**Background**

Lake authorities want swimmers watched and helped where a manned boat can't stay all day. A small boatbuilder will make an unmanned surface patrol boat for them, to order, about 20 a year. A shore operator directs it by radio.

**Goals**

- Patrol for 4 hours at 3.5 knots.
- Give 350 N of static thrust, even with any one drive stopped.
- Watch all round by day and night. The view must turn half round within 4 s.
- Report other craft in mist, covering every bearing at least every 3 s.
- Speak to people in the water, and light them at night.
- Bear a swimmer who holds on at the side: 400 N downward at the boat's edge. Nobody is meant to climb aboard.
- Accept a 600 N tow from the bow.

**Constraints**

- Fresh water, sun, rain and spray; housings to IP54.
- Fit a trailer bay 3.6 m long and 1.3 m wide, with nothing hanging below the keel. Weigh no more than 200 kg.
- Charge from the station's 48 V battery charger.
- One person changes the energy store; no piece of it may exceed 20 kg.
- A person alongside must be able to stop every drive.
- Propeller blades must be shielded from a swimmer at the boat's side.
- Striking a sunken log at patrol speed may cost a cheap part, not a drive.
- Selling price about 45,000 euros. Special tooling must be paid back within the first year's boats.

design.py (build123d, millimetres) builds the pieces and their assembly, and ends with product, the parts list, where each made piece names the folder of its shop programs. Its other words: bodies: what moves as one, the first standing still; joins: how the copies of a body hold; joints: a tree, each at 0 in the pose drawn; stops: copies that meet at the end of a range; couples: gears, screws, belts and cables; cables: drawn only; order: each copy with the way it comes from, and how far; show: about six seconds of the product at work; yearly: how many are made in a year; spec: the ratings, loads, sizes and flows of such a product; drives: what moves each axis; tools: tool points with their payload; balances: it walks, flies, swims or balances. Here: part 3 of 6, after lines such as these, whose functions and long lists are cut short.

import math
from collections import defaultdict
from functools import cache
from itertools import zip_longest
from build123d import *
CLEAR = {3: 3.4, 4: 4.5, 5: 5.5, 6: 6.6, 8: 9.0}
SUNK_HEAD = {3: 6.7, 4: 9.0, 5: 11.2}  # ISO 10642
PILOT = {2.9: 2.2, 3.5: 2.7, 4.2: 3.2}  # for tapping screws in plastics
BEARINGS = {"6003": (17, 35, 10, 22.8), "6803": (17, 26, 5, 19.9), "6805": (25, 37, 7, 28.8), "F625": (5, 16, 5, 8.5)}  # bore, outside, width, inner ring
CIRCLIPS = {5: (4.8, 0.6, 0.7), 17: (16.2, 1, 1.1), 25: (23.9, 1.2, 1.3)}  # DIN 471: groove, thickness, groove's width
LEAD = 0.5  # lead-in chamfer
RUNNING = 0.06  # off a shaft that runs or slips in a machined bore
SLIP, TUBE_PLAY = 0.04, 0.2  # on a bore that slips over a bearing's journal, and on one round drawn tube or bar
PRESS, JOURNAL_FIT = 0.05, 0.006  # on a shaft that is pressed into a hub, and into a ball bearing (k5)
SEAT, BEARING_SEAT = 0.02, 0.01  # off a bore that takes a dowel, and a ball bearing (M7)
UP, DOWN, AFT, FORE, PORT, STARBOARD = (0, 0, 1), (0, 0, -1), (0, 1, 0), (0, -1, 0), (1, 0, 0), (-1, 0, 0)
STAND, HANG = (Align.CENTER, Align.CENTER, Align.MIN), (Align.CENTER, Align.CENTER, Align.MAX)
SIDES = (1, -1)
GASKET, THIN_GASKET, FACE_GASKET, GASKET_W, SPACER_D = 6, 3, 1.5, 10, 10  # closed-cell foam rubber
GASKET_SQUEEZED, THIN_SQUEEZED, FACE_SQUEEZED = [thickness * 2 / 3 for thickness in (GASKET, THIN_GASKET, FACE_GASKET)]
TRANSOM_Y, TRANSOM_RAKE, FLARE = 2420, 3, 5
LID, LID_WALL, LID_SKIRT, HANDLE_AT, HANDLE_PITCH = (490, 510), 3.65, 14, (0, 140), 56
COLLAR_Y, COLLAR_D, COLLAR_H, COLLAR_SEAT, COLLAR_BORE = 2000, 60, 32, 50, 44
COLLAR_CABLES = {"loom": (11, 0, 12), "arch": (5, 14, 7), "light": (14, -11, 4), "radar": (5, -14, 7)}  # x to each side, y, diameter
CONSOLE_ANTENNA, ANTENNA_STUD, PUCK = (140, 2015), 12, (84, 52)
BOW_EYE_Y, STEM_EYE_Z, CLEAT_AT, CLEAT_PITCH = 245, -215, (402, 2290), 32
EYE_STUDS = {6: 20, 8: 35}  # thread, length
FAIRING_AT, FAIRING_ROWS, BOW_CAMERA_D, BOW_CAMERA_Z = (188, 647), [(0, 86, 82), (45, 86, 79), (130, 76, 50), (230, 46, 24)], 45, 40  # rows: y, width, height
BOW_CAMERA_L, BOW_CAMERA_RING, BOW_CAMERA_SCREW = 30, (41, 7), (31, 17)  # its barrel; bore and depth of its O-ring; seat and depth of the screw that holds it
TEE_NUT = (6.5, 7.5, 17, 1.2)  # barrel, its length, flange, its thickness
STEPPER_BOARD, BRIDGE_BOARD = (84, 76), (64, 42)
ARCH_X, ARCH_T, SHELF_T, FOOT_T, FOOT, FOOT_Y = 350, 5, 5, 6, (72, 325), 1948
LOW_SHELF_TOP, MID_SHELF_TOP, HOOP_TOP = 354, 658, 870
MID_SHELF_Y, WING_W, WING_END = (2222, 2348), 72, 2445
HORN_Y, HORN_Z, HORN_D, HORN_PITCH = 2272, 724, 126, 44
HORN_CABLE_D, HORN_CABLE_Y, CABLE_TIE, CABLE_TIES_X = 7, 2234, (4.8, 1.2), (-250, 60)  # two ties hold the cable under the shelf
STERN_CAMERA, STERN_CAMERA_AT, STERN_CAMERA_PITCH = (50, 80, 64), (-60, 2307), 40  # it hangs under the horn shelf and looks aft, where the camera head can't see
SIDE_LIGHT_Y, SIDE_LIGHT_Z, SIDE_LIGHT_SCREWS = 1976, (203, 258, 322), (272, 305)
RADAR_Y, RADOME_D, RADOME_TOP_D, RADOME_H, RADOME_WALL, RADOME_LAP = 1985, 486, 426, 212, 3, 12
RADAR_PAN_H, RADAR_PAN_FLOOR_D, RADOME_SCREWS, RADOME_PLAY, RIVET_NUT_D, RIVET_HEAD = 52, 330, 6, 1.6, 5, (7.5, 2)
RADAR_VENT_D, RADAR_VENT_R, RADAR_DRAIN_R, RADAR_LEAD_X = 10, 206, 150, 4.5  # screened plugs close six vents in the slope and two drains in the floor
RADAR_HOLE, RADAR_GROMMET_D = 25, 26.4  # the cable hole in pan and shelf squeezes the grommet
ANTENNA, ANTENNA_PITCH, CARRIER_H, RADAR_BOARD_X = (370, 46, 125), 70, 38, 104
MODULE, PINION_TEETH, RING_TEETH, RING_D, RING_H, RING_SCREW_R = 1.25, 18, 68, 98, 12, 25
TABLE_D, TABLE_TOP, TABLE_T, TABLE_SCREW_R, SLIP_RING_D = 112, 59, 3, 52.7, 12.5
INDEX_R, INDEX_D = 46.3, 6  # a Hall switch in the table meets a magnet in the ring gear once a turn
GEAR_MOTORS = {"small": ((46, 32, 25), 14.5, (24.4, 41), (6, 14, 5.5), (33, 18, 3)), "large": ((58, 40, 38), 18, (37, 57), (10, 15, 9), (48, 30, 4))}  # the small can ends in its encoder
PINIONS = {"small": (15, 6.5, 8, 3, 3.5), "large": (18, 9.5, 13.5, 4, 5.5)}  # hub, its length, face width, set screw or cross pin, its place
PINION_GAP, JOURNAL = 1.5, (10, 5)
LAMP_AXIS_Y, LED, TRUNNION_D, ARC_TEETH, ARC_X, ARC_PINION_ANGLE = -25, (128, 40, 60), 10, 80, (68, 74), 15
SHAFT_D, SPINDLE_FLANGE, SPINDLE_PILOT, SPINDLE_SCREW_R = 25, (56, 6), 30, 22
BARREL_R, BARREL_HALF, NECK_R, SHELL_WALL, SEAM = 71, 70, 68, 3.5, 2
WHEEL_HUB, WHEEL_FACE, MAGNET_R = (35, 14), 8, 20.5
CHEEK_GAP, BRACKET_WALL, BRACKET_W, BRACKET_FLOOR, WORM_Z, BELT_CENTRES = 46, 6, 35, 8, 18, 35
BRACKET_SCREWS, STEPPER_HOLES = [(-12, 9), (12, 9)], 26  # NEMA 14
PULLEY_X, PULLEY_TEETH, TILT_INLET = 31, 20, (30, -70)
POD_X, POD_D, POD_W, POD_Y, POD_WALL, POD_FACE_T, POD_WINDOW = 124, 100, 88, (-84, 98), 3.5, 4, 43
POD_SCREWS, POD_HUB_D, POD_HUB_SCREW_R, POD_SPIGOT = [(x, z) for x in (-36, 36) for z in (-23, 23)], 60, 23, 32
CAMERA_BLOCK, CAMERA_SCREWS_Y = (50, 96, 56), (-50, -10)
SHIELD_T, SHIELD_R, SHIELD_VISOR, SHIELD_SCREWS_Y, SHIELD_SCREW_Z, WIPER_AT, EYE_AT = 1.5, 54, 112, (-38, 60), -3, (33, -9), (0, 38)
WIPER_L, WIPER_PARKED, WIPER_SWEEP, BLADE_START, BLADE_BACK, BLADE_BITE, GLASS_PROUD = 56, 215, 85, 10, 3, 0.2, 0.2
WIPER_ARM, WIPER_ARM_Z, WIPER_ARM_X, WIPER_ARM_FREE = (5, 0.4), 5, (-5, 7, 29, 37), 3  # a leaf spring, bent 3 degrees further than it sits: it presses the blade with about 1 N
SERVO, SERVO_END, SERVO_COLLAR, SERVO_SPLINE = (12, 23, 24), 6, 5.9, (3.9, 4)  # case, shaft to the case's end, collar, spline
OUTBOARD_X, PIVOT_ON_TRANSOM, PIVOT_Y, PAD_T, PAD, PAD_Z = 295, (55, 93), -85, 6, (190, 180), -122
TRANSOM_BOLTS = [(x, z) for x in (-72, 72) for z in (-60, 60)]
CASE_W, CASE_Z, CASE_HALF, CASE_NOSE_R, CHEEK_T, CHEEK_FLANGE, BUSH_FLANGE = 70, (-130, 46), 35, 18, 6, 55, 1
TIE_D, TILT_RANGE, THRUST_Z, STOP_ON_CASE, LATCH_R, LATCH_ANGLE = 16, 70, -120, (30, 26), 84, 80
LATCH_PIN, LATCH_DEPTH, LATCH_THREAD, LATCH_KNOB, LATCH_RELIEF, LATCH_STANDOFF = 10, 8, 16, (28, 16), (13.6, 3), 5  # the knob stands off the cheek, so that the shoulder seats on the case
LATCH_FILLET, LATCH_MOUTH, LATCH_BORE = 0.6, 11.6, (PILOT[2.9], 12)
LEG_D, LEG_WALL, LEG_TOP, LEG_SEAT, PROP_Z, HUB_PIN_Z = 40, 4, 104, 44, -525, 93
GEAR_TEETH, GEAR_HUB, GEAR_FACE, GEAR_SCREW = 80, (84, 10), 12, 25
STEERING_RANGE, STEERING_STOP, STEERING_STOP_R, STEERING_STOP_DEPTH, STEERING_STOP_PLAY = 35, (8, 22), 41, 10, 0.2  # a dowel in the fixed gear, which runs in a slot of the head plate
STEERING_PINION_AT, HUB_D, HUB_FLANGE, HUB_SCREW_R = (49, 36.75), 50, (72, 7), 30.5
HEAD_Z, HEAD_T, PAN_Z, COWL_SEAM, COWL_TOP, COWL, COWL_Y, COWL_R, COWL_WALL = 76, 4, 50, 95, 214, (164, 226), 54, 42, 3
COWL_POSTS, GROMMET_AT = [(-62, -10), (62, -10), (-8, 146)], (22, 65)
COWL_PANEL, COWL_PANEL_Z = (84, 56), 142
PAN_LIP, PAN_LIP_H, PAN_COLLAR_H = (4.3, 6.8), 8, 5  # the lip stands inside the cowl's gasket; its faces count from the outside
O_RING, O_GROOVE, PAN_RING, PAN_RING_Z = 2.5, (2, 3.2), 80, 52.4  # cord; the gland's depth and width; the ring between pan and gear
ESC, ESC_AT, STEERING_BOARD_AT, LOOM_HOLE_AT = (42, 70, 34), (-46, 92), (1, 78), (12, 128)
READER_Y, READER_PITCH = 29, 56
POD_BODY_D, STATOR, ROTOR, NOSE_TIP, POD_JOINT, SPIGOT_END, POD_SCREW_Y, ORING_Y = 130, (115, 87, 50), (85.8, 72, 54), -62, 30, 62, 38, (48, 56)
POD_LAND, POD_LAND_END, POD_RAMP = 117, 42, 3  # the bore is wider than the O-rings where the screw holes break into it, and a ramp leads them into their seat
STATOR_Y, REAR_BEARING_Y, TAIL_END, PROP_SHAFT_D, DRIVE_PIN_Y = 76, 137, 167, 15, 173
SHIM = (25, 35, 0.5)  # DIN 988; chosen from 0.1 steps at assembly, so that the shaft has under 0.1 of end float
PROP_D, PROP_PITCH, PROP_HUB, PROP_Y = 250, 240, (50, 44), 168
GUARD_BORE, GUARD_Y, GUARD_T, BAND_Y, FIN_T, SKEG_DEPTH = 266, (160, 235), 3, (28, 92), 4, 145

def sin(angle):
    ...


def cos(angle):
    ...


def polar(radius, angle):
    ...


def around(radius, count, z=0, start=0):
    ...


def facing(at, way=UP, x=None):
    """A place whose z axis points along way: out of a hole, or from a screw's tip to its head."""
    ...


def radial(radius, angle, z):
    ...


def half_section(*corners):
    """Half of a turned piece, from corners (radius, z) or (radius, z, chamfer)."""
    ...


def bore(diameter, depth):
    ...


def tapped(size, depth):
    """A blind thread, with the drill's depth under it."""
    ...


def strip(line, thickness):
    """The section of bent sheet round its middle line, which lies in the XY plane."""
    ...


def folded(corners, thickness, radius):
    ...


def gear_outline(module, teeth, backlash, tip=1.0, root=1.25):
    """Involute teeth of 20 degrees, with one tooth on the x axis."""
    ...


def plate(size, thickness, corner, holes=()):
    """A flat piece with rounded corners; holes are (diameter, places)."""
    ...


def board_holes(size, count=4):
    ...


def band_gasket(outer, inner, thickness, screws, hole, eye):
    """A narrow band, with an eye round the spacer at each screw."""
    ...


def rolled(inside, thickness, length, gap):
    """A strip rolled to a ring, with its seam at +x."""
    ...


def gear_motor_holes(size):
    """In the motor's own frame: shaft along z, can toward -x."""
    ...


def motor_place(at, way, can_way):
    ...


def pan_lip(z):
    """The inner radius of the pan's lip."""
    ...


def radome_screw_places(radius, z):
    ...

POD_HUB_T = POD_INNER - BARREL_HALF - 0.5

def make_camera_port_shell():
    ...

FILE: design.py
@cache
def make_camera_gasket():
    seam = make_camera_port_shell().faces().filter_by(Plane.YZ).sort_by(Axis.X)[0]
    with BuildPart() as gasket:
        extrude(Pos(-SEAM, 0, 0) * seam, amount=THIN_GASKET, dir=PORT)
    return gasket.part


@cache
def make_pod_hub():
    """z points outboard from the face next to the head."""
    ring, inside = POD_HUB_T, (SHAFT_D + SLIP) / 2
    with BuildPart() as hub:
        revolve(half_section((inside, 0, LEAD), (POD_HUB_D / 2, 0, LEAD), (POD_HUB_D / 2, ring, LEAD), (POD_SPIGOT / 2, ring), (POD_SPIGOT / 2, ring + 4, LEAD), (inside, ring + 4, LEAD)), Axis.Z)
        with Locations(*[facing(at, DOWN) for at in around(POD_HUB_SCREW_R, 3, start=60)]):
            bore(3.8, ring)
            bore(7.5, 4)
        with Locations(radial(POD_HUB_D / 2, 0, ring / 2)):
            bore(5, POD_HUB_D / 2)
    return hub.part


def pod_outline(inset):
    with BuildSketch() as outline:
        Circle(POD_D / 2 - inset)
        Rectangle(POD_W - 2 * inset, POD_D, mode=Mode.INTERSECT)
    return outline.sketch.face()


def pod_hub_place(side):
    """On the hub's face next to the head, seen from the pod's own middle."""
    return facing((-side * (POD_X - BARREL_HALF - 0.5), 0, 0), (side, 0, 0), AFT)


def pod(side):
    front, back = POD_Y
    with BuildPart() as case:
        extrude(Plane.XZ.offset(-front) * pod_outline(0), amount=back - front - 8, dir=AFT)
        loft([Plane.XZ.offset(8 - back) * pod_outline(0), Plane.XZ.offset(-back) * pod_outline(8)], ruled=True)
        with BuildSketch(Plane.XZ.offset(-front)):
            add(pod_outline(POD_WALL))
            with Locations(*POD_SCREWS):
                Circle(5, mode=Mode.SUBTRACT)
        extrude(amount=back - front - 10, dir=AFT, mode=Mode.SUBTRACT)
        with Locations(facing((-side * POD_W / 2, 0, 0), (side, 0, 0))):
            Cylinder(POD_HUB_D / 2 - 1, 12, align=STAND)
        with Locations(facing((-side * POD_W / 2, 0, 0), (-side, 0, 0))):
            bore(POD_SPIGOT + 0.4, 12)
        with Locations(*[pod_hub_place(side) * facing(at, DOWN) for at in around(POD_HUB_SCREW_R, 3, POD_HUB_T, 60)]):
            bore(PILOT[3.5], 10)
        with Locations(*[facing((x, front, z), FORE) for x, z in POD_SCREWS]):
            bore(PILOT[2.9], 11)
        with Locations(*[(0, y, -CAMERA_BLOCK[2] / 2) for y in CAMERA_SCREWS_Y]):
            Cylinder(7, (POD_D - CAMERA_BLOCK[2]) / 2 - 2, align=HANG)
            bore(CLEAR[3], 6)
            with Locations((0, 0, -6)):
                bore(6.5, POD_D / 2)
        with Locations(*[facing((side * POD_W / 2, y, SHIELD_SCREW_Z), (side, 0, 0)) for y in SHIELD_SCREWS_Y]):
            Cylinder(4, 10.5, align=HANG)
            bore(PILOT[2.9], 9)
        with Locations(*[(0, y, POD_D / 2 - 1) for y in SHIELD_SCREWS_Y]):  # the shield rests on these
            Cylinder(3, SHIELD_R - POD_D / 2 + 0.9, align=STAND)
    return case.part


@cache
def make_port_pod():
    return pod(1)


@cache
def make_starboard_pod():
    return pod(-1)


@cache
def make_pod_gasket():
    outer, inner = pod_outline(0), pod_outline(POD_WALL)
    return band_gasket(outer, inner, FACE_GASKET, POD_SCREWS, 3.2, 10)


def pod_face(extra_holes):
    with BuildPart() as face:
        with BuildSketch():
            add(pod_outline(0))
            Circle(POD_WINDOW / 2, mode=Mode.SUBTRACT)
            with Locations(*POD_SCREWS):
                Circle(1.6, mode=Mode.SUBTRACT)
            for at in extra_holes:
                with Locations(at):
                    Circle(3, mode=Mode.SUBTRACT)
        extrude(amount=POD_FACE_T)
    return face.part


@cache
def make_port_pod_face():
    return pod_face([WIPER_AT, EYE_AT])


@cache
def make_starboard_pod_face():
    return pod_face([])


@cache
def make_wiper_arm():
    width, thickness = WIPER_ARM
    heights = [z + thickness / 2 for z in (WIPER_ARM_Z, WIPER_ARM_Z, BLADE_BACK, BLADE_BACK)]
    with BuildPart() as arm:
        extrude(Plane.XZ * folded(list(zip(WIPER_ARM_X, heights)), thickness, 2), amount=width / 2, both=True)
    return arm.part


def sunshield(side):
    roof, flat = SHIELD_R + SHIELD_T / 2, (POD_W + SHIELD_T) / 2
    crease = math.sqrt(roof ** 2 - flat ** 2)
    with BuildLine() as middle:
        ThreePointArc((-side * 38, math.sqrt(roof ** 2 - 38 ** 2)), (0, roof), (side * (flat - 4), math.sqrt(roof ** 2 - (flat - 4) ** 2)))
        run = middle.edges()[0] % 1
        corner = middle.edges()[0] @ 1 + run * abs(4 / run.X)
        FilletPolyline(middle.edges()[0] @ 1, corner, (side * flat, -32), radius=1.5 * SHIELD_T)
    with BuildPart() as shield:
        extrude(Plane.XZ.offset(SHIELD_VISOR) * strip(middle.wire(), SHIELD_T), amount=SHIELD_VISOR + POD_Y[1], dir=AFT)
        with BuildSketch(Plane.YZ):
            Polygon((-SHIELD_VISOR, crease - 3), (-SHIELD_VISOR - 1, crease - 3), (-SHIELD_VISOR - 1, -34), (POD_Y[0] - 4, -34), (POD_Y[0] - 4, 8), align=None)
        extrude(amount=POD_W, both=True, mode=Mode.SUBTRACT)
        with Locations(*[facing((side * (flat + 1), y, SHIELD_SCREW_Z), (side, 0, 0)) for y in SHIELD_SCREWS_Y]):
            bore(3.2, 2)
    return shield.part


@cache
def make_port_sunshield():
    return sunshield(1)


@cache
def make_starboard_sunshield():
    return sunshield(-1)


# ================================================================ Outboard
def turned_by(point, angle):
    return point[0] * cos(angle) - point[1] * sin(angle), point[0] * sin(angle) + point[1] * cos(angle)


# Places (y, z) about the tilt axis
THRUST_AT = (-CASE_HALF - PIVOT_Y - TIE_D / 2, THRUST_Z)
STOP_AT = turned_by(STOP_ON_CASE, TILT_RANGE)
LATCH_AT = polar(LATCH_R, LATCH_ANGLE - 90)
CHEEK_X = CASE_W / 2 + BUSH_FLANGE + 0.2
PAN_BORE, PAN_RIM = PAN_RING + 2 * O_RING, COWL_SEAM - THIN_SQUEEZED
GEAR_SCREWS = [(x * GEAR_SCREW, y * GEAR_SCREW) for x in SIDES for y in SIDES]
STEERING_MOTOR = motor_place((*STEERING_PINION_AT, HEAD_Z + HEAD_T), DOWN, AFT)
STEERING_BOARD_SCREWS = [(STEERING_BOARD_AT[0] - y, STEERING_BOARD_AT[1] + x) for x, y in board_holes(BRIDGE_BOARD, 2)]

def cheek(side):
    """In the transom's frame, about the tilt axis; its flange turns away from the swivel case."""
    on_cheek = lambda at: turned_by(at, TRANSOM_RAKE)
    face, x = PAD_T - PIVOT_ON_TRANSOM[0], side * (CHEEK_X + CHEEK_T / 2)
    middle = PAD_Z - PIVOT_ON_TRANSOM[1]
    low, high, latch, stop, thrust = middle - 80, middle + 80, on_cheek(LATCH_AT), on_cheek(STOP_AT), on_cheek(THRUST_AT)
    with BuildPart() as plate_:
        extrude(folded([(side * (CHEEK_X + CHEEK_FLANGE), face + CHEEK_T / 2), (x, face + CHEEK_T / 2), (x, latch[0] + 40)], CHEEK_T, 9), amount=-low, both=True)
        with BuildSketch(Plane.YZ) as outline:
            Polygon((face - 1, low), (face + 55, low), (thrust[0] + 20, thrust[1] - 20), (latch[0] + 24, latch[1] - 16), (latch[0] + 20, latch[1] + 22), (22, 14), (stop[0] + 12, stop[1] + 14),
                    (stop[0] - 15, stop[1] + 14), (-24, -10), (-10, high + 25), (face + 24, high), (face - 1, high), align=None)
            fillet(outline.vertices().filter_by(lambda v: v.X > face + 1), 10)
            with Locations((0, 0), stop, thrust):
                Circle(CLEAR[8] / 2, mode=Mode.SUBTRACT)
            with Locations(latch):
                Circle(LATCH_THREAD / 2, mode=Mode.SUBTRACT)  # M16 x 1.5
        extrude(amount=150, both=True, mode=Mode.INTERSECT)
        with Locations(*[facing((bolt, face + CHEEK_T, middle + z), AFT) for bolt, z in TRANSOM_BOLTS if bolt * side > 0]):
            bore(CLEAR[8], CHEEK_T)
    return plate_.part


@cache
def make_port_cheek():
    return cheek(1)


@cache
def make_starboard_cheek():
    return cheek(-1)


@cache
def make_tie_bar():
    """Tilt pin, thrust pin and upper stop are the same bar."""
    with BuildPart() as bar:
        revolve(half_section((0, -CHEEK_X), (TIE_D / 2, -CHEEK_X, LEAD), (TIE_D / 2, CHEEK_X, LEAD), (0, CHEEK_X)), Axis.Z)
        with Locations((0, 0, CHEEK_X), facing((0, 0, -CHEEK_X), DOWN)):
            tapped(8, 18)
    return bar.part


LATCH_SHOULDER = LATCH_STANDOFF + CHEEK_X + CHEEK_T - CASE_W / 2  # from the knob to where the pin shears
LATCH_REACH = LATCH_SHOULDER + LATCH_DEPTH - 0.5


@cache
def make_shear_pin():
    """The underside of its knob lies on z = 0."""
    (knob, height), (relief, width), tip, major = LATCH_KNOB, LATCH_RELIEF, LATCH_PIN / 2, LATCH_THREAD / 2
    with BuildPart() as pin:
        revolve(half_section((0, -LATCH_REACH), (tip, -LATCH_REACH, 1), (tip, -LATCH_SHOULDER), (major, -LATCH_SHOULDER, LEAD), (major, -width), (relief / 2, -width), (relief / 2, 0),
                             (knob / 2, 0, LEAD), (knob / 2, height, 1), (0, height)), Axis.Z)
        fillet(pin.edges().filter_by(GeomType.CIRCLE).sort_by_distance((0, 0, -LATCH_SHOULDER))[0], LATCH_FILLET)
        with Locations(facing((0, 0, -LATCH_REACH), DOWN)):
            bore(*LATCH_BORE)
    return pin.part


def swivel_case_outline():
    (low, top), front, sill = CASE_Z, PIVOT_Y - CASE_NOSE_R, THRUST_Z + TIE_D / 2 + 4
    with BuildSketch() as side:
        Polygon((CASE_HALF, low), (CASE_HALF, top), (-CASE_HALF, top), (-CASE_HALF, CASE_NOSE_R), (front, CASE_NOSE_R), (front + 10, sill), (-CASE_HALF, sill), (-CASE_HALF, low), align=None)
        fillet(side.vertices().filter_by(lambda v: v.X < PIVOT_Y), 12)
        fillet(side.vertices().filter_by(lambda v: abs(v.X + CASE_HALF) < 0.1 and low < v.Y < top), 10.5)
    return side.face()


def latch_holes():
    """For the motor down, and for the motor up."""
    return [(PIVOT_Y + y, z) for y, z in (LATCH_AT, turned_by(LATCH_AT, -TILT_RANGE))]


@cache
def make_swivel_case():
    low, top = CASE_Z
    with BuildPart() as case:
        extrude(Plane.YZ * swivel_case_outline(), amount=CASE_W / 2, both=True)
        with Locations((0, 0, top)):
            bore(LEG_SEAT, top - low)
            with Locations(*GEAR_SCREWS):
                tapped(5, 13)
        with Locations(facing((CASE_W / 2, PIVOT_Y, 0), PORT)):
            bore(TIE_D + 2, CASE_W)
        with Locations(*[facing((side * CASE_W / 2, y, z), (side, 0, 0)) for side in SIDES for y, z in latch_holes()]):  # too small for a finger
            bore(LATCH_PIN + 0.2, LATCH_DEPTH)
            Cone(LATCH_PIN / 2, LATCH_MOUTH / 2, (LATCH_MOUTH - LATCH_PIN) / 2, align=HANG, mode=Mode.SUBTRACT)
        with Locations(*[facing((x, y, low), DOWN) for x, y in reader_screws()]):
            tapped(3, 8)
    return case.part


def reader_screws():
    return [(k * READER_PITCH / 2, READER_Y) for k in SIDES]


def ring_groove(shaft, bore_r, z):
    """The corners of the groove for an O-ring that seals in a bore of that radius."""
    depth, width = O_GROOVE
    return (shaft, z - width / 2), (bore_r - depth, z - width / 2), (bore_r - depth, z + width / 2), (shaft, z + width / 2)


@cache
def make_steering_gear():
    """Fixed on the swivel case; the upper bush's flange centres it."""
    hub, height = GEAR_HUB
    with BuildPart() as gear:
        revolve(half_section((0, 0), (hub / 2, 0, LEAD), *ring_groove(hub / 2, PAN_BORE / 2, PAN_RING_Z - CASE_Z[1]), (hub / 2, height), (0, height)), Axis.Z)
        extrude(Pos(0, 0, height) * gear_outline(MODULE, GEAR_TEETH, 0.15), amount=GEAR_FACE, dir=UP)
        with Locations((0, 0, height + GEAR_FACE)):
            bore(LEG_SEAT + 8.1, height + GEAR_FACE)
            with Locations(*GEAR_SCREWS):
                bore(CLEAR[5], height + GEAR_FACE)
                bore(9.5, 6)
            with Locations((-STEERING_STOP_R, 0)):
                bore(STEERING_STOP[0] - SEAT, STEERING_STOP_DEPTH)
    return gear.part


LEG_FOOT = PROP_Z - 18
POD_DUCT, DUCT_SEAL = (44, 16), 14  # height over the shaft and size of the leads' way from the leg to the motor; the length of their seal
PHASE_D, HALL_D = 5, 3  # three silicone cores of 6 mm2, and the cable of the Hall sensors
DUCT_LEADS = [(*polar(3.5, angle), PHASE_D) for angle in (60, 180, 300)] + [(5.6, 0, HALL_D)]  # above and beside the duct's middle, diameter
LEG_CABLE_Y = -9
BUNG_LEADS = [(aside, LEG_CABLE_Y + up if size == PHASE_D else -LEG_CABLE_Y, size) for up, aside, size in DUCT_LEADS]  # they pass on both sides of the hub's pin
POD_PIN = (28, 50)  # height and length of the dowel that pins the leg; it goes in from the dry side


@cache
def make_leg():
    with BuildPart() as leg:
        with BuildSketch(Plane.XY.offset(LEG_FOOT)):
            Circle(LEG_D / 2)
            Circle(LEG_D / 2 - LEG_WALL, mode=Mode.SUBTRACT)
        extrude(amount=LEG_TOP - LEG_FOOT)
        with Locations(radial(LEG_D / 2, 0, HUB_PIN_Z)):
            bore(6, LEG_D)
        with Locations(radial(LEG_D / 2, 90, PROP_Z + POD_PIN[0])):
            bore(6, LEG_D / 2)
        with Locations(radial(LEG_D / 2, 90, PROP_Z + POD_DUCT[0])):
            bore(POD_DUCT[1], LEG_D / 2)
    return leg.part


@cache
def make_leg_hub():
    foot, inside, under = CASE_Z[1] + 2, (LEG_D + TUBE_PLAY) / 2, HEAD_Z - HUB_FLANGE[1]
    with BuildPart() as hub:
        revolve(half_section((inside, foot, LEAD), (HUB_D / 2, foot, LEAD), (HUB_D / 2, under), (HUB_FLANGE[0] / 2, under, LEAD), (HUB_FLANGE[0] / 2, HEAD_Z, LEAD), (HUB_D / 2, HEAD_Z),
                             (HUB_D / 2, LEG_TOP, LEAD), (inside, LEG_TOP, LEAD)), Axis.Z)
        with Locations(*around(HUB_SCREW_R, 4, HEAD_Z)):
            bore(5, HUB_FLANGE[1])
        with Locations(radial(HUB_D / 2, 0, HUB_PIN_Z)):
            bore(6 - SEAT, HUB_D)
    return hub.part


def cowl_outline(z, inset, forward=0):
    with BuildSketch(Plane.XY.offset(z)) as outline, Locations((0, COWL_Y - forward / 2)):
        RectangleRounded(COWL[0] - 2 * inset, COWL[1] - 2 * inset + forward, COWL_R - inset)
    return outline.sketch.face()


def esc_screws():
    return [(ESC_AT[0], ESC_AT[1] + k * (ESC[1] / 2 + 8)) for k in SIDES]


def steering_slot():
    """The stop pin's way in the head plate. The pin meets its ends at full steering."""
    half, edges = STEERING_STOP[0] / 2 + STEERING_STOP_PLAY, []
    swing = STEERING_RANGE - math.degrees(STEERING_STOP_PLAY / STEERING_STOP_R)
    for k in SIDES:
        end = 180 + k * swing
        tip = Vector(*polar(STEERING_STOP_R, end)) + Vector(*polar(k * half, end + 90))
        edges.append(Edge.make_three_point_arc(*[polar(STEERING_STOP_R + k * half, 180 + a * swing) for a in (-1, 0, 1)]))
        edges.append(Edge.make_three_point_arc(polar(STEERING_STOP_R + half, end), tip, polar(STEERING_STOP_R - half, end)))
    return Face(Wire(edges))


@cache
def make_head_plate():
    with BuildPart() as head:
        with BuildSketch():
            add(cowl_outline(0, COWL_WALL + 5))
            Circle(HUB_D / 2 + 0.1, mode=Mode.SUBTRACT)
            for diameter, places in ((CLEAR[5], around(HUB_SCREW_R, 4)), (26, [STEERING_PINION_AT]), (16, [LOOM_HOLE_AT]), (4, esc_screws()), (3, STEERING_BOARD_SCREWS),
                                     (CLEAR[4], COWL_POSTS + [tuple((STEERING_MOTOR * Pos(at)).position)[:2] for at in gear_motor_holes("large")])):
                with Locations(*places):
                    Circle(diameter / 2, mode=Mode.SUBTRACT)
        extrude(amount=HEAD_T)
        extrude(steering_slot(), amount=HEAD_T, dir=UP, mode=Mode.SUBTRACT)
    return head.part


def pan_body(wall):
    with BuildPart() as body:
        loft([cowl_outline(PAN_Z + wall, 9 + wall, 7), cowl_outline(HEAD_Z - 4, 1 + wall), cowl_outline(PAN_RIM, wall)], ruled=True)
    return body.part


@cache
def make_motor_pan():
    journal_top = HEAD_Z + HEAD_T - PINION_GAP - sum(PINIONS["large"][1:3]) - 0.5
    with BuildPart() as pan:
        add(pan_body(0))
        add(pan_body(COWL_WALL), mode=Mode.SUBTRACT)
        extrude(cowl_outline(PAN_RIM, 1), amount=COWL_WALL, dir=DOWN)  # the gasket's ledge, and the lip
        extrude(cowl_outline(PAN_RIM, PAN_LIP[0]), amount=PAN_LIP_H, dir=UP)
        extrude(cowl_outline(PAN_RIM - COWL_WALL, PAN_LIP[1]), amount=COWL_WALL + PAN_LIP_H, dir=UP, mode=Mode.SUBTRACT)
        with Locations((0, 0, PAN_Z)):
            Cylinder(PAN_BORE / 2 + 4, PAN_COLLAR_H, align=STAND)
        revolve(half_section((0, PAN_Z), (PAN_BORE / 2, PAN_Z), (PAN_BORE / 2, PAN_Z + PAN_COLLAR_H - 1), (PAN_BORE / 2 + 0.7, PAN_Z + PAN_COLLAR_H), (0, PAN_Z + PAN_COLLAR_H)), Axis.Z, mode=Mode.SUBTRACT)
        with Locations((*STEERING_PINION_AT, journal_top)):
            Cylinder(9, JOURNAL[1] + 2.5, align=HANG)
            bore(JOURNAL[0] + 0.3, JOURNAL[1] + 0.3)
        with Locations(*[(x, y, HEAD_Z) for x, y in COWL_POSTS]):
            Cylinder(7, HEAD_Z - PAN_Z, align=HANG)
            bore(CLEAR[4], 8)
            with Locations((0, 0, -8)):
                bore(9, HEAD_Z - PAN_Z)
        with Locations(facing((GROMMET_AT[0], COWL_Y + COWL[1] / 2 + 2, GROMMET_AT[1]), AFT)):
            Cylinder(11, 13, align=HANG)
            bore(16.2, 20)
        with Locations((*LOOM_HOLE_AT, PAN_Z + COWL_WALL)):  # for the grommet of the angle reader's cable
            bore(6, COWL_WALL)
    return pan.part


@cache
def make_cowl_gasket():
    with BuildPart() as gasket:
        extrude(cowl_outline(0, 0), amount=THIN_GASKET, dir=UP)
        extrude(cowl_outline(0, PAN_LIP[0]), amount=THIN_GASKET, dir=UP, mode=Mode.SUBTRACT)
    return gasket.part


def cowl_body(wall):
    with BuildPart() as body:
        loft([cowl_outline(COWL_SEAM, wall), cowl_outline(COWL_TOP + 6, 9 + wall, -7)], ruled=True)
        with BuildSketch(Plane.XZ.offset(100)), Locations((0, COWL_TOP - 232)):  # a crowned roof, which falls toward the front
            Circle(220 - wall)
        extrude(amount=320, dir=(0, cos(3), sin(3)), mode=Mode.INTERSECT)
        fillet(max(body.faces(), key=lambda f: f.center().Z).edges(), 14 - wall)
    return body.part


@cache
def make_cowl():
    with BuildPart() as cowl:
        add(cowl_body(0))
        with BuildSketch(Plane.XY.offset(COWL_TOP + 2)), Locations((0, COWL_Y - 45)):  # the oval cap
            Ellipse(32, 26)
        extrude(amount=-14)
        with BuildSketch(Plane.XZ.offset(-COWL_Y - 60)), Locations((0, COWL_TOP - 108)):  # the carrying grip
            Circle(116)
            with Locations((0, 92)):
                Rectangle(124, 40, align=(Align.CENTER, Align.MIN), mode=Mode.INTERSECT)
        extrude(amount=-16)
        with BuildSketch(Plane.XZ.offset(-COWL_Y - COWL[1] / 2 + 1)), Locations((0, COWL_PANEL_Z)):  # the raised panel on its back
            RectangleRounded(*COWL_PANEL, 8)
        extrude(amount=16)
        add(cowl_body(COWL_WALL), mode=Mode.SUBTRACT)
        with BuildPart():  # three posts from the roof down to the head plate
            with Locations(*[(x, y, COWL_SEAM) for x, y in COWL_POSTS]):
                Cylinder(5.5, COWL_TOP, align=STAND)
            add(cowl_body(1.5), mode=Mode.INTERSECT)
            with Locations(*[(x, y, COWL_SEAM) for x, y in COWL_POSTS]):
                Cylinder(5.5, COWL_SEAM - HEAD_Z - HEAD_T, align=HANG)
        with Locations(*[facing((x, y, HEAD_Z + HEAD_T), DOWN) for x, y in COWL_POSTS]):
            bore(PILOT[4.2], 16)
    return cowl.part


# ---- The pod. Its pieces lie along z, which points aft; their x points up the leg.
POD_SCREW_ANGLES = (30, 150, 210, 330)
FRONT_BEARING_Y = SPIGOT_END - BEARINGS["6003"][2]
ANODE_D, ANODE_H = 56, 12
ANODE_THREAD = 16


@cache
def make_pod_nose():
    """Thrust ahead goes through the front bearing and its shim into the shoulder here; thrust astern, through the rear bearing into that of the housing."""
    outer, spigot, seat, shoulder = POD_BODY_D / 2, (STATOR[0] - RUNNING) / 2, (BEARINGS["6003"][1] + SEAT) / 2, FRONT_BEARING_Y - SHIM[2]
    land, grooves = (POD_LAND - RUNNING) / 2, [corner for y in ORING_Y for corner in ring_groove(spigot, STATOR[0] / 2, y)]
    with BuildPart() as nose:
        with BuildSketch(Plane.XZ):
            with BuildLine():
                TangentArc((outer, 0), (ANODE_D / 2, NOSE_TIP), tangent=(0, -1))
                Polyline((outer, 0), (outer, POD_JOINT), (land, POD_JOINT), (land, POD_LAND_END - LEAD), (spigot, POD_LAND_END + POD_RAMP - LEAD), *grooves, (spigot, SPIGOT_END - 1.5), (spigot - 0.8, SPIGOT_END),
                         (seat + LEAD, SPIGOT_END), (seat, SPIGOT_END - LEAD), (seat, shoulder), (seat - 3, shoulder), (seat - 3, FRONT_BEARING_Y - 3), (0, FRONT_BEARING_Y - 3), (0, NOSE_TIP), (ANODE_D / 2, NOSE_TIP))
            make_face()
        revolve(axis=Axis.Z)
        with Locations(radial(outer, 0, 0)):
            bore(LEG_D + TUBE_PLAY, outer + PROP_Z - LEG_FOOT)
        with Locations(facing((0, 0, NOSE_TIP), DOWN)):
            tapped(8, ANODE_THREAD)
        with Locations((POD_PIN[0], 0, SPIGOT_END)):
            bore(6 - SEAT, POD_PIN[1])
        with Locations((POD_DUCT[0], 0, SPIGOT_END)):
            bore(POD_DUCT[1], SPIGOT_END - 5)
        with Locations(*[radial(land, angle, POD_SCREW_Y) for angle in POD_SCREW_ANGLES]):
            tapped(5, 12)
    return nose.part


@cache
def make_pod_housing():
    outer, inside, seat, seal = POD_BODY_D / 2, STATOR[0] / 2, (BEARINGS["6003"][1] - BEARING_SEAT) / 2, 13
    shoulder, wall_y, behind = STATOR_Y + STATOR[2], REAR_BEARING_Y - 1, REAR_BEARING_Y + BEARINGS["6003"][2]
    with BuildPart() as housing:
        with BuildSketch(Plane.XZ):
            with BuildLine():
                TangentArc((outer, shoulder - 6), (PROP_HUB[0] / 2 + 9, TAIL_END), tangent=(0, 1))
                Polyline((outer, shoulder - 6), (outer, POD_JOINT), (POD_LAND / 2 + LEAD, POD_JOINT), (POD_LAND / 2, POD_JOINT + 1), (POD_LAND / 2, POD_LAND_END), (inside, POD_LAND_END + POD_RAMP),
                         (inside, shoulder), (inside - 2, shoulder), (inside - 2, wall_y),
                         (seat + LEAD, wall_y), (seat, wall_y + LEAD), (seat, behind), (seal - 1.5, behind), (seal - 1.5, TAIL_END - 15), (seal, TAIL_END - 15), (seal, TAIL_END - LEAD),
                         (seal + LEAD, TAIL_END), (PROP_HUB[0] / 2 + 9, TAIL_END))
            make_face()
        revolve(axis=Axis.Z)
        with Locations(*[radial(outer, angle, POD_SCREW_Y) for angle in POD_SCREW_ANGLES]):
            bore(CLEAR[5], 9)
    return housing.part


PROP_END = PROP_Y + PROP_HUB[1]
ROTOR_Y = STATOR_Y + (STATOR[2] - ROTOR[2]) / 2
ROTOR_SEAT = 22


@cache
def make_propeller_shaft():
    journal, body, tail = (BEARINGS["6003"][0] + JOURNAL_FIT) / 2, (ROTOR_SEAT + PRESS) / 2, PROP_SHAFT_D / 2
    behind = REAR_BEARING_Y + BEARINGS["6003"][2]
    with BuildPart() as shaft:
        revolve(half_section((0, FRONT_BEARING_Y), (journal, FRONT_BEARING_Y, LEAD), (journal, SPIGOT_END), (body - 0.5, SPIGOT_END), (body - 0.5, ROTOR_Y - 2), (body, ROTOR_Y), (body, REAR_BEARING_Y),
                             (journal, REAR_BEARING_Y), (journal, behind + 1, LEAD), (tail, behind + 1), (tail, PROP_END - 4, 1), (6, PROP_END - 4), (6, PROP_END + 18, 1), (0, PROP_END + 18)), Axis.Z)
        with Locations(radial(tail, 0, DRIVE_PIN_Y)):
            bore(5 - SEAT, PROP_SHAFT_D)
    return shaft.part


@cache
def make_rotor_hub():
    outer, inside, end = (ROTOR[1] - RUNNING) / 2, ROTOR_SEAT / 2, ROTOR_Y + ROTOR[2]
    with BuildPart() as hub:
        revolve(half_section((inside, ROTOR_Y, LEAD), (outer, ROTOR_Y, LEAD), (outer, end), (outer + 3, end), (outer + 3, end + 3, LEAD), (inside, end + 3, LEAD)), Axis.Z)
        with Locations(*around(24, 6, end + 3)):
            bore(14, ROTOR[2] + 3)
    return hub.part


BLADE_ROWS = [(18, 38, 14), (45, 50, 10.5), (75, 56, 7), (100, 48, 4.6), (116, 32, 3.2), (PROP_D / 2, 10, 2.2)]  # radius, chord, thickness


def propeller(hand):
    with BuildPart() as blade:
        for radius, chord, thickness in BLADE_ROWS:
            angle = math.degrees(math.atan(PROP_PITCH / (2 * math.pi * radius)))
            with BuildSketch(Plane.YZ.offset(radius)), Locations((0, PROP_Y + PROP_HUB[1] / 2 + radius / 16)):
                Ellipse(chord / 2, thickness / 2, rotation=hand * angle)
        loft()
    hub = PROP_HUB[0] / 2
    with BuildPart() as screw:
        revolve(half_section((0, PROP_Y), (hub + 3, PROP_Y, 1), (hub, PROP_Y + 12), (hub - 2, PROP_END, 3), (0, PROP_END)).rotate(Axis.Z, 90), Axis.Z)
        with PolarLocations(0, 2):
            add(blade.part)
        with Locations((0, 0, PROP_END)):
            bore(PROP_SHAFT_D + 0.3, PROP_HUB[1])
        with BuildSketch(Plane.XZ), Locations((0, DRIVE_PIN_Y + 2.5)):  # the slot for the drive pin
            Rectangle(38, 10, align=(Align.CENTER, Align.MAX))
        extrude(amount=2.6, both=True, mode=Mode.SUBTRACT)
    return screw.part


@cache
def make_port_propeller():
    return propeller(-1)


@cache
def make_starboard_propeller():
    return propeller(1)


BAND_BORE = POD_BODY_D + 0.4
GUARD_BAND, GUARD_RING = (BAND_BORE, GUARD_T, BAND_Y[1] - BAND_Y[0], 0.5), (GUARD_BORE, GUARD_T, GUARD_Y[1] - GUARD_Y[0], 0.3)


@cache
def make_guard_band():
    with BuildPart() as band:
        add(rolled(*GUARD_BAND))
        with Locations(*[radial(BAND_BORE / 2 + GUARD_T, angle, POD_SCREW_Y - BAND_Y[0]) for angle in POD_SCREW_ANGLES]):
            bore(CLEAR[5], GUARD_T + 1)
    return band.part


@cache
def make_guard_ring():
    return rolled(*GUARD_RING)


def fin(outer_rim):
    """Its x is the radius and its y points aft. It stands on the band and lies on the ring."""
    root, ring = BAND_BORE / 2 + GUARD_T, GUARD_BORE / 2 + GUARD_T
    with BuildPart() as blade:
        with BuildSketch():
            Polygon((root, BAND_Y[0] + 2), *outer_rim, (ring, outer_rim[-1][1]), (ring, GUARD_Y[0]), (ring - 14, GUARD_Y[0]), (root, BAND_Y[1] - 2), align=None)
        extrude(amount=FIN_T)
    return blade.part


@cache
def make_skeg():
    return fin([(SKEG_DEPTH - 8, BAND_Y[1] - 15), (SKEG_DEPTH, BAND_Y[1] + 5), (SKEG_DEPTH, GUARD_Y[1] - 5)])


@cache
def make_guard_fin():
    return fin([(SKEG_DEPTH - 1, GUARD_Y[0] - 18), (SKEG_DEPTH - 1, GUARD_Y[0] + 40)])


# ================================================================ Bought parts
CAP_HEAD = {3: 5.5, 4: 7, 5: 8.5, 8: 13}
BUTTON_HEAD = {3: (5.7, 1.65), 4: (7.6, 2.2), 5: (9.5, 2.75)}
PAN_HEAD = {2.9: (5.5, 2.4), 3.5: (6.6, 2.9), 4.2: (8, 3.5)}
KEY = {3: 2, 4: 2.5, 5: 3, 8: 6}
HEXAGON = {5: (8, 4.7, 6.2), 6: (10, 5.2, 7), 8: (13, 6.8, 9.2), 12: (18, 10.8, 14.4)}  # across flats, hexagon's height, whole height
WASHERS = {5: (5.3, 10, 1), 6: (6.4, 12, 1.6), 8: (8.4, 16, 1.6), 12: (13, 24, 2.5)}
BUSHES = {16: (18, 17, 24, 1), 40: (44, 30, 52, 2)}  # outside, length, flange, its thickness
STEPPER, BELT_W, PULLEY_L = (35, 34), 6, 16
ANGLE_RING, STANDOFF_STUD, UNIT_LUG_T = (52, 14), 6, 3
HORN_NECK, SIDE_LIGHT, PUMP = 150, (52, 56), (60, 100)


def hexagon(across, height, mode=Mode.ADD):
    extrude(Face(Wire.make_polygon(around(across / 2 / cos(30), 6))), amount=abs(height), dir=UP if height > 0 else DOWN, mode=mode)


def key_socket(across, top, depth):
    extrude(Face(Wire.make_polygon(around(across / 2 / cos(30), 6, top))), amount=depth, dir=DOWN, mode=Mode.SUBTRACT)


def turned(*corners):
    with BuildPart() as body:
        revolve(half_section(*corners), Axis.Z)
    return body.part


def ring(inside, outside, height):
    return turned((inside / 2, 0), (outside / 2, 0), (outside / 2, height), (inside / 2, height))


def shank(size, length):
    return (0, -length), (size / 2, -length, size / 10), (size / 2, 0)


@cache
def make_cap_screw(size, length):
    with BuildPart() as screw:
        add(turned(*shank(size, length), (CAP_HEAD[size] / 2, 0), (CAP_HEAD[size] / 2, size, size / 10), (0, size)))
        key_socket(size * 0.8, size, size / 2)
    return screw.part


@cache
def make_button_screw(size, length):
    head, height = BUTTON_HEAD[size]
    with BuildPart() as screw:
        add(turned(*shank(size, length), (head / 2, 0), (head / 2, height * 0.2), (head * 0.4, height * 0.7), (head / 4, height), (0, height)))
        key_socket(KEY[size], height, height * 0.7)
    return screw.part


@cache
def make_sunk_screw(size, length):
    with BuildPart() as screw:
        add(turned(*shank(size, length)[:2], (size / 2, (size - SUNK_HEAD[size]) / 2), (SUNK_HEAD[size] / 2, 0), (0, 0)))
        key_socket(KEY[size], 0, size * 0.4)
    return screw.part


@cache
def make_hexagon_bolt(size, length):
    with BuildPart() as bolt:
        add(turned(*shank(size, length), (0, 0)))
        hexagon(HEXAGON[size][0], 5.3)
    return bolt.part


@cache
def make_tapping_screw(size, length):
    head, height = PAN_HEAD[size]
    with BuildPart() as screw:
        add(turned((0, -length), (size / 10, -length), (size / 2, size * 0.8 - length), (size / 2, 0), (head / 2, 0), (head / 2, height * 0.55), (head / 3, height), (0, height)))
        with Locations((0, 0, height)), PolarLocations(0, 2, angular_range=180):
            Box(head / 2, size / 5, height, mode=Mode.SUBTRACT)
    return screw.part


@cache
def make_set_screw(size, length):
    with BuildPart() as screw:
        add(turned(*shank(size, length), (0, 0)))
        key_socket(size / 2, 0, size / 2)
    return screw.part


@cache
def make_thumb_screw():
    return turned(*shank(5, 20), (12, 0, LEAD), (12, 4.5, 1.5), (0, 4.5))


@cache
def make_lock_nut(size):
    across, flats, height = HEXAGON[size]
    with BuildPart() as nut:
        hexagon(across, flats)
        Cylinder(across * 0.46, height, align=STAND)
        Cylinder(size / 2, height, align=STAND, mode=Mode.SUBTRACT)
    return nut.part


@cache
def make_panel_nut(size):
    with BuildPart() as nut:
        hexagon(size + 5, 4)
        Cylinder(size / 2, 4, align=STAND, mode=Mode.SUBTRACT)
    return nut.part


@cache
def make_rivet_nut():
    """Its head's top lies on z = 0. The bulge that setting throws up is left out"""
    head, height = RIVET_HEAD
    return turned((0, -13), (RIVET_NUT_D / 2, -13), (RIVET_NUT_D / 2, -height), (head / 2, -height), (head / 2, 0), (1.5, 0), (1.5, -11), (0, -11))


@cache
def make_radome_tape():
    """Round the pan's lip, at its free thickness."""
    low, high = RADAR_PAN_H, RADAR_PAN_H + RADOME_LAP
    with BuildPart() as tape:
        add(turned((pan_lip(low) + RADOME_WALL, low), *[(pan_lip(z) + RADOME_WALL + THIN_GASKET, z) for z in (low, high)], (pan_lip(high) + RADOME_WALL, high)))
        with Locations(*radome_screw_places(RADOME_D / 2, (low + high) / 2)):
            bore(RIVET_HEAD[0] + 0.1, 8)
    return tape.part


@cache
def make_vent_plug():
    """Its head bears on z = 0, and its end lies flush with the pan's inside. The mesh and the baffle are not drawn"""
    r = RADAR_VENT_D / 2
    return turned((0, -RADOME_WALL), (r - 0.05, -RADOME_WALL, 0.3), (r - 0.05, 0), (r + 1, 0), (r + 1, 1.2, 0.4), (0, 1.2))


@cache
def make_radar_grommet():
    return lead_seal(RADAR_GROMMET_D, SHELF_T + RADOME_WALL, [(side * RADAR_LEAD_X, 0, COLLAR_CABLES["radar"][2]) for side in SIDES])


@cache
def make_spacer(length):
    return ring(WASHERS[5][0], SPACER_D, length)


@cache
def make_tee_nut():
    """Its flange bears on z = 0. The knurl is left out"""
    barrel, length, flange, thickness = TEE_NUT
    return turned((2.5, -length), (barrel / 2, -length), (barrel / 2, 0), (flange / 2, 0), (flange / 2, thickness), (2.5, thickness))


@cache
def make_washer(size):
    return ring(*WASHERS[size])


@cache
def make_dowel(size, length):
    return turned((0, 0), (size / 2, 0, size / 10), (size / 2, length, size / 10), (0, length))


@cache
def make_standoff(length):
    with BuildPart() as post:
        add(turned(*shank(3, STANDOFF_STUD), (0, 0)))
        hexagon(5.5, length)
        with Locations((0, 0, length)):
            bore(3, 6)
    return post.part


@cache
def make_inner_ring(name):
    inside, outside, width, shoulder = BEARINGS[name]
    return ring(inside, shoulder, width)


@cache
def make_outer_ring(name):
    inside, outside, width, shoulder = BEARINGS[name]
    flange = [(outside / 2, width - 1), (outside / 2 + 1, width - 1), (outside / 2 + 1, width)] if name[0] == "F" else [(outside / 2, width)]
    return turned((shoulder / 2 + 0.25, 0), (outside / 2, 0), *flange, (shoulder / 2 + 0.25, width))


@cache
def make_circlip(size):
    groove, thickness, width = CIRCLIPS[size]
    with BuildPart() as clip:
        with BuildSketch():
            with Locations((0, size / 50)):
                Circle(groove / 2 + 0.5 + size / 12)
            Circle(groove / 2, mode=Mode.SUBTRACT)
            Rectangle(size / 6, size, align=(Align.CENTER, Align.MAX), mode=Mode.SUBTRACT)
        extrude(amount=thickness)
    return clip.part


@cache
def make_shaft_seal(shaft, outside):
    """Its dry side lies on z = 0; lip and spring face the water."""
    r, rim = shaft / 2, outside / 2
    return turned((r + 1.5, 0), (rim, 0, 0.4), (rim, 7, 0.4), (rim - 1.5, 7), (rim - 1.5, 2), (r + 2.2, 2), (r + 2.2, 6.6), (r + 1.5, 6.6), (r, 5), (r + 1.4, 2))


@cache
def make_flanged_bush(shaft):
    outside, length, flange, thickness = BUSHES[shaft]
    inside = (shaft + TUBE_PLAY) / 2
    return turned((inside, thickness - length), (outside / 2, thickness - length, LEAD), (outside / 2, 0), (flange / 2, 0), (flange / 2, thickness), (inside, thickness))


@cache
def make_o_ring(inside):
    with BuildPart() as seal:
        Torus((inside + O_RING) / 2, O_RING / 2)
    return seal.part


@cache
def make_magnet():
    return turned((0, 0), (1.5, 0), (1.5, 2), (0, 2))


@cache
def make_cable_gland():
    with BuildPart() as gland:
        add(turned((4.5, -8), (8, -8), (8, 5.5), (10.6, 5.5), (10.6, 20), (7.6, 25), (4.5, 25)))
        hexagon(19, 3.5)
        Cylinder(4.5, 10, mode=Mode.SUBTRACT)
    return gland.part


@cache
def make_loom_sleeve():
    inside = COLLAR_CABLES["loom"][2] / 2 + 0.1
    return turned((inside, -13), (8.1, -13), (8.1, 0), (11, 0), (11, 3), (8, 10), (inside, 10))


@cache
def make_cable_bush(hole, length):
    return ring(hole - 1.6, hole, length)


@cache
def make_deck_grommet():
    return ring(4.4, 13.2, 8)


@cache
def make_pan_grommet():
    return ring(3.2, 6.6, 2 * COWL_WALL)


def lead_seal(diameter, length, leads):
    """A rubber plug with a tight hole for each lead."""
    with BuildPart() as seal:
        with BuildSketch():
            Circle(diameter / 2)
            for x, y, size in leads:
                with Locations((x, y)):
                    Circle(size / 2 + 0.05, mode=Mode.SUBTRACT)
        extrude(amount=length)
    return seal.part


@cache
def make_leg_bung():
    """Keeps rain and dew out of the leg."""
    return lead_seal(LEG_D - 2 * LEG_WALL + 2, 8, BUNG_LEADS)


@cache
def make_duct_seal():
    """Keeps the motor dry if the leg floods."""
    return lead_seal(POD_DUCT[1], DUCT_SEAL, DUCT_LEADS)


@cache
def make_collar_grommet():
    with BuildPart() as grommet:
        with BuildSketch():
            Circle(COLLAR_BORE / 2)
            for x, y, diameter in COLLAR_CABLES.values():
                with Locations((x, y), (-x, y)):
                    Circle(diameter / 2 + 0.1, mode=Mode.SUBTRACT)
        extrude(amount=14)
    return grommet.part


@cache
def make_gear_motor(size):
    (length, width, height), end, (can, can_length), shaft, holes = GEAR_MOTORS[size]
    with BuildPart() as motor:
        with BuildSketch(), Locations((end - length / 2, 0)):
            RectangleRounded(length, width, 3)
        extrude(amount=-height)
        Cylinder(shaft[0] / 2 + 2, 0.8, align=STAND)
        with Locations(facing((end - length, 0, -height / 2), STARBOARD)):
            Cylinder(can / 2, can_length, align=STAND)
        Cylinder(shaft[0] / 2 + 0.05, 2 * height - 4, mode=Mode.SUBTRACT)
        with Locations(*gear_motor_holes(size)):
            bore(holes[2], holes[2] + 3)
    return motor.part


@cache
def make_gear_motor_shaft(size):
    height, (diameter, length, flat) = GEAR_MOTORS[size][0][2], GEAR_MOTORS[size][3]
    with BuildPart() as shaft:
        add(turned((0, 3 - height), (diameter / 2, 3 - height), (diameter / 2, length, 0.4), (0, length)))
        with Locations((flat, 0, 3)):
            Box(diameter, diameter, length, align=STAND, mode=Mode.SUBTRACT)
        if size == "large":
            with Locations(radial(diameter / 2, 0, PINION_GAP + PINIONS[size][4])):
                bore(PINIONS[size][3], diameter)
    return shaft.part


@cache
def make_stepper():
    side, length = STEPPER
    with BuildPart() as motor:
        Box(side, side, length, align=HANG)
        chamfer(motor.edges().filter_by(Axis.Z), 3)
        Cylinder(11, 2, align=STAND)
        Cylinder(2.55, 20, mode=Mode.SUBTRACT)
        with GridLocations(STEPPER_HOLES, STEPPER_HOLES, 2, 2):
            bore(3, 4.5)
    return motor.part


@cache
def make_stepper_shaft():
    return turned((0, -9), (2.5, -9), (2.5, 22, 0.3), (0, 22))


@cache
def make_pulley():
    """GT2; the teeth are drawn as their outer circle."""
    over = PULLEY_TEETH / math.pi - 0.26
    with BuildPart() as pulley:
        add(turned((2.5, 0), (8, 0), (8, 8), (over, 8), (over, PULLEY_L - 1), (8, PULLEY_L - 1), (8, PULLEY_L), (2.5, PULLEY_L)))
        with Locations(radial(8, 0, 3.5)):
            bore(3, 8)
    return pulley.part


@cache
def make_belt():
    pitch_d = 2 * PULLEY_TEETH / math.pi
    with BuildPart() as belt:
        with BuildSketch():
            SlotCenterToCenter(BELT_CENTRES, pitch_d + 0.75)
            SlotCenterToCenter(BELT_CENTRES, pitch_d - 0.5, mode=Mode.SUBTRACT)
        extrude(amount=BELT_W / 2, both=True)
    return belt.part


@cache
def make_hall_switch():
    with BuildPart() as switch:
        Box(8, 10, WHEEL_HUB[1] - 1.5, align=STAND)
    return switch.part


@cache
def make_index_switch():
    return turned((0, 0), (INDEX_D / 2, 0, LEAD), (INDEX_D / 2, 14), (0, 14))


@cache
def make_slip_ring(seat=SLIP_RING_D):
    """Its rotor is drawn as one with its case"""
    r = seat / 2
    return turned((0, -20), (r - 0.05, -20), (r - 0.05, 0), (r + 1.75, 0), (r + 1.75, 1.5), (2.5, 1.5), (2.5, 6), (0, 6))


@cache
def make_camera_block():
    middle = sum(CAMERA_SCREWS_Y) / 2
    with BuildPart() as camera:
        with Locations((0, middle, 0)):
            Box(*CAMERA_BLOCK)
        with Locations(facing((0, middle - CAMERA_BLOCK[1] / 2, 0), FORE)):
            Cylinder(POD_WINDOW / 2, 3, align=STAND)
        with Locations(*[facing((0, y, -CAMERA_BLOCK[2] / 2), DOWN) for y in CAMERA_SCREWS_Y]):
            bore(3, 5)
    return camera.part


@cache
def make_camera_glass(step=0):
    """A step brings the glass out to the pod's face, with enough to spare for glue and paint."""
    rim, pane = POD_WINDOW / 2 + 3, POD_WINDOW / 2 - 0.2
    return turned(*([(0, -step), (pane, -step, 0.2), (pane, 0)] if step else [(0, 0)]), (rim, 0), (rim, 2), (0, 2))


@cache
def make_wiper_hub():
    """Over the pod's face on z = 0; its slot takes the arm."""
    with BuildPart() as hub:
        add(turned((0, 1), (5, 1), (5, 7, 1), (0, 7)))
        with Locations((0, 0, WIPER_ARM_Z)):
            Box(12, *WIPER_ARM, align=STAND, mode=Mode.SUBTRACT)
        Cylinder(SERVO_SPLINE[0] / 2 - 0.01, SERVO_SPLINE[1], align=STAND, mode=Mode.SUBTRACT)
    return hub.part


@cache
def make_wiper_blade():
    with BuildPart() as blade:
        with BuildSketch(Plane.YZ.offset(BLADE_START)):
            Polygon((-0.5, -BLADE_BITE), (0.5, -BLADE_BITE), (2, 1.5), (2, BLADE_BACK), (-2, BLADE_BACK), (-2, 1.5), align=None)
        extrude(amount=WIPER_L - BLADE_START)
    return blade.part


@cache
def make_wiper_servo():
    """Its case lies under the pod's face, and its sealed collar ends on z = 0."""
    with BuildPart() as servo:
        with BuildSketch(Plane.XY.offset(-POD_FACE_T)), Locations((0, SERVO[1] / 2 - SERVO_END)):
            RectangleRounded(*SERVO[:2], 1.5)
        extrude(amount=-SERVO[2])
        Cylinder(SERVO_COLLAR / 2, POD_FACE_T, align=HANG)
        bore(SERVO_SPLINE[0] + 0.1, 12)
    return servo.part


@cache
def make_wiper_servo_shaft():
    spline, length = SERVO_SPLINE
    return turned((0, -11.9), (spline / 2, -11.9), (spline / 2, length, 0.3), (0, length))

@cache
def make_light_sensor():
    return turned((0, -POD_FACE_T - 4), (2.95, -POD_FACE_T - 4), (2.95, 0.5, LEAD), (0, 0.5))


@cache
def make_bow_camera():
    r = BOW_CAMERA_D / 2
    with BuildPart() as camera:
        add(turned((0, -50), (r - 4, -50), (r - 4, -BOW_CAMERA_L), (r, -BOW_CAMERA_L, LEAD), *ring_groove(r, r, -BOW_CAMERA_RING[1]), (r, 2, 1), (r - 5, 2), (r - 5, 1), (0, 1)))
        with Locations(radial(r, 180, -BOW_CAMERA_SCREW[1])):
            bore(3, 5)
    return camera.part


@cache
def make_stern_camera():
    """It hangs from z = 0 and looks toward y, with one lens over the other."""
    width, length, height = STERN_CAMERA
    with BuildPart() as camera:
        Box(width, length, height, align=HANG)
        with Locations(*[facing((0, length / 2, z), AFT) for z in (-18, -46)]):
            Cylinder(11, 3, align=STAND)
        with Locations(*[(0, k * STERN_CAMERA_PITCH / 2, 0) for k in SIDES]):
            bore(4, 9)
    return camera.part


@cache
def make_led_lamp():
    """It shines toward -y from eight reflectors."""
    with BuildPart() as lamp:
        Box(*LED)
        with Locations(*[facing((x, -LED[1] / 2, z), FORE) for x in (-45, -15, 15, 45) for z in (-14.5, 14.5)]):
            Cone(4, 13.5, 12, align=HANG, mode=Mode.SUBTRACT)
        with Locations(*[facing((k * 52, LED[1] / 2, 0), AFT) for k in SIDES]):
            bore(4, 8)
    return lamp.part


@cache
def make_radar_antenna():
    with BuildPart() as antenna:
        Box(*ANTENNA, align=STAND)
        with Locations(*[facing((k * ANTENNA_PITCH / 2, 0, 0), DOWN) for k in SIDES]):
            bore(4, 9)
    return antenna.part


@cache
def make_horn():
    """Its foot stands on z = 0, and its mouth looks toward -y."""
    rise, mouth = HORN_Z - MID_SHELF_TOP, HORN_D / 2
    flare = [(24, -15), (27, 15), (36, 45), (50, 64), (mouth, 72)]
    bell = turned((0, 75 - HORN_NECK), (34, 75 - HORN_NECK, 6), (34, -28, 4), *flare, (mouth, 75), *[(r - 3, z + 3) for r, z in flare[:0:-1]], (16, 18), (13, 50, 5), (0, 56))
    with BuildPart() as horn:
        add(facing((0, 0, rise), FORE) * bell)
        add(plate((28, HORN_PITCH + 18), 7, 6, [(5, [(0, k * HORN_PITCH / 2) for k in SIDES])]))
        Box(14, 20, rise - 20, align=STAND)
        with Locations(facing((0, 0, 19), PORT)):  # the foot's knuckle and its bolt
            Cylinder(11, 24)
            Cylinder(5, 32)
    return horn.part


@cache
def make_cable_tie():
    """Round the horn shelf, whose underside lies on z = 0, and the cable under it."""
    (width, thickness), (front, back), play = CABLE_TIE, MID_SHELF_Y, 0.02
    with BuildPart() as tie:
        with BuildSketch(Plane.YZ) as band:
            low = -HORN_CABLE_D - play
            inside = Polygon((front - play, -play), (HORN_CABLE_Y - 3, low), (HORN_CABLE_Y + 3, low), (back + play, -play), (back + play, SHELF_T + play), (front - play, SHELF_T + play), align=None)
            offset(amount=thickness)
            add(inside, mode=Mode.SUBTRACT)
        extrude(amount=width / 2, both=True)
        with Locations((0, HORN_CABLE_Y, SHELF_T + play)):  # its head
            Box(width + 3, 8, 5, align=STAND)
    return tie.part


def side_light_section(z, shrink):
    """Its back lies on x = 0."""
    with BuildSketch(Plane.XY.offset(z)) as section:
        RectangleRounded(2 * (SIDE_LIGHT[0] - shrink), SIDE_LIGHT[1] - shrink, 17)
        split(bisect_by=Plane.YZ)
    return section.sketch.face()


@cache
def make_side_light():
    low, middle, top = SIDE_LIGHT_Z
    with BuildPart() as housing:
        loft([side_light_section(middle, 0), side_light_section(top, 14)])
        with Locations(*[facing((0, 0, z), STARBOARD) for z in SIDE_LIGHT_SCREWS]):
            bore(4, 9)
    return housing.part


@cache
def make_side_light_lens():
    low, middle, top = SIDE_LIGHT_Z
    with BuildPart() as lens:
        loft([side_light_section(low, 8), side_light_section(middle, 2)])
    return lens.part


@cache
def make_puck_antenna():
    r, height = PUCK[0] / 2, PUCK[1]
    return turned(*shank(ANTENNA_STUD, 14), (r, 0), (r, 18, 2), (r - 8, 20), (r - 10, height, 8), (0, height))


@cache
def make_stop_button():
    return turned((0, -47), (10.5, -47), (10.5, -13), (11, -13), (11, 0), (14.75, 0), (14.75, 11), (8, 11), (8, 20), (20, 20), (20, 39, 6), (0, 39))


@cache
def make_main_switch():
    with BuildPart() as switch:
        add(turned((0, -44), (10.5, -44), (10.5, -13), (11, -13), (11, 0), (14.75, 0), (14.75, 11, 1), (0, 11)))
        Box(8, 28, 27, align=STAND)
        with BuildSketch(Plane.XY):
            Rectangle(40, 40)
            Circle(14.75, mode=Mode.SUBTRACT)
        extrude(amount=11, mode=Mode.SUBTRACT)
    return switch.part


@cache
def make_charging_socket():
    return turned((0, -28), (10, -28), (10, -13), (11, -13), (11, 0), (15, 0), (15, 3), (13, 3), (13, 18, 2), (0, 18))


@cache
def make_cleat():
    with BuildPart() as cleat:
        with Locations(*[(0, k * CLEAT_PITCH / 2, 0) for k in SIDES]):
            Cone(8, 5, 20, align=STAND)
        add(facing((0, 0, 21), AFT, PORT) * turned((0, -50), (3.5, -50, 1), (6, -20), (6, 20), (3.5, 50, 1), (0, 50)))
        with Locations(*[facing((0, k * CLEAT_PITCH / 2, 0), DOWN) for k in SIDES]):
            bore(5, 13)
    return cleat.part


@cache
def make_eye_bolt(size):
    with BuildPart() as eye:
        add(turned(*shank(size, EYE_STUDS[size]), (size + 1, 0), (size + 1, 3, 1), (0, 3)))
        with Locations((0, 0, 2 * size + 2)):
            Torus(1.6 * size, 0.45 * size, rotation=(0, 90, 0))
    return eye.part


@cache
def make_lid_handle():
    half = HANDLE_PITCH / 2
    with BuildPart() as handle:
        with BuildSketch():
            SlotOverall(HANDLE_PITCH + 30, 20)
        extrude(amount=13)
        fillet(handle.faces().sort_by(Axis.Z)[-1].edges(), 3)
        Box(HANDLE_PITCH - 14, 20, 7, align=STAND, mode=Mode.SUBTRACT)
        with Locations(*[facing((k * half, 0, 0), DOWN) for k in SIDES]):
            bore(4, 8)
    return handle.part
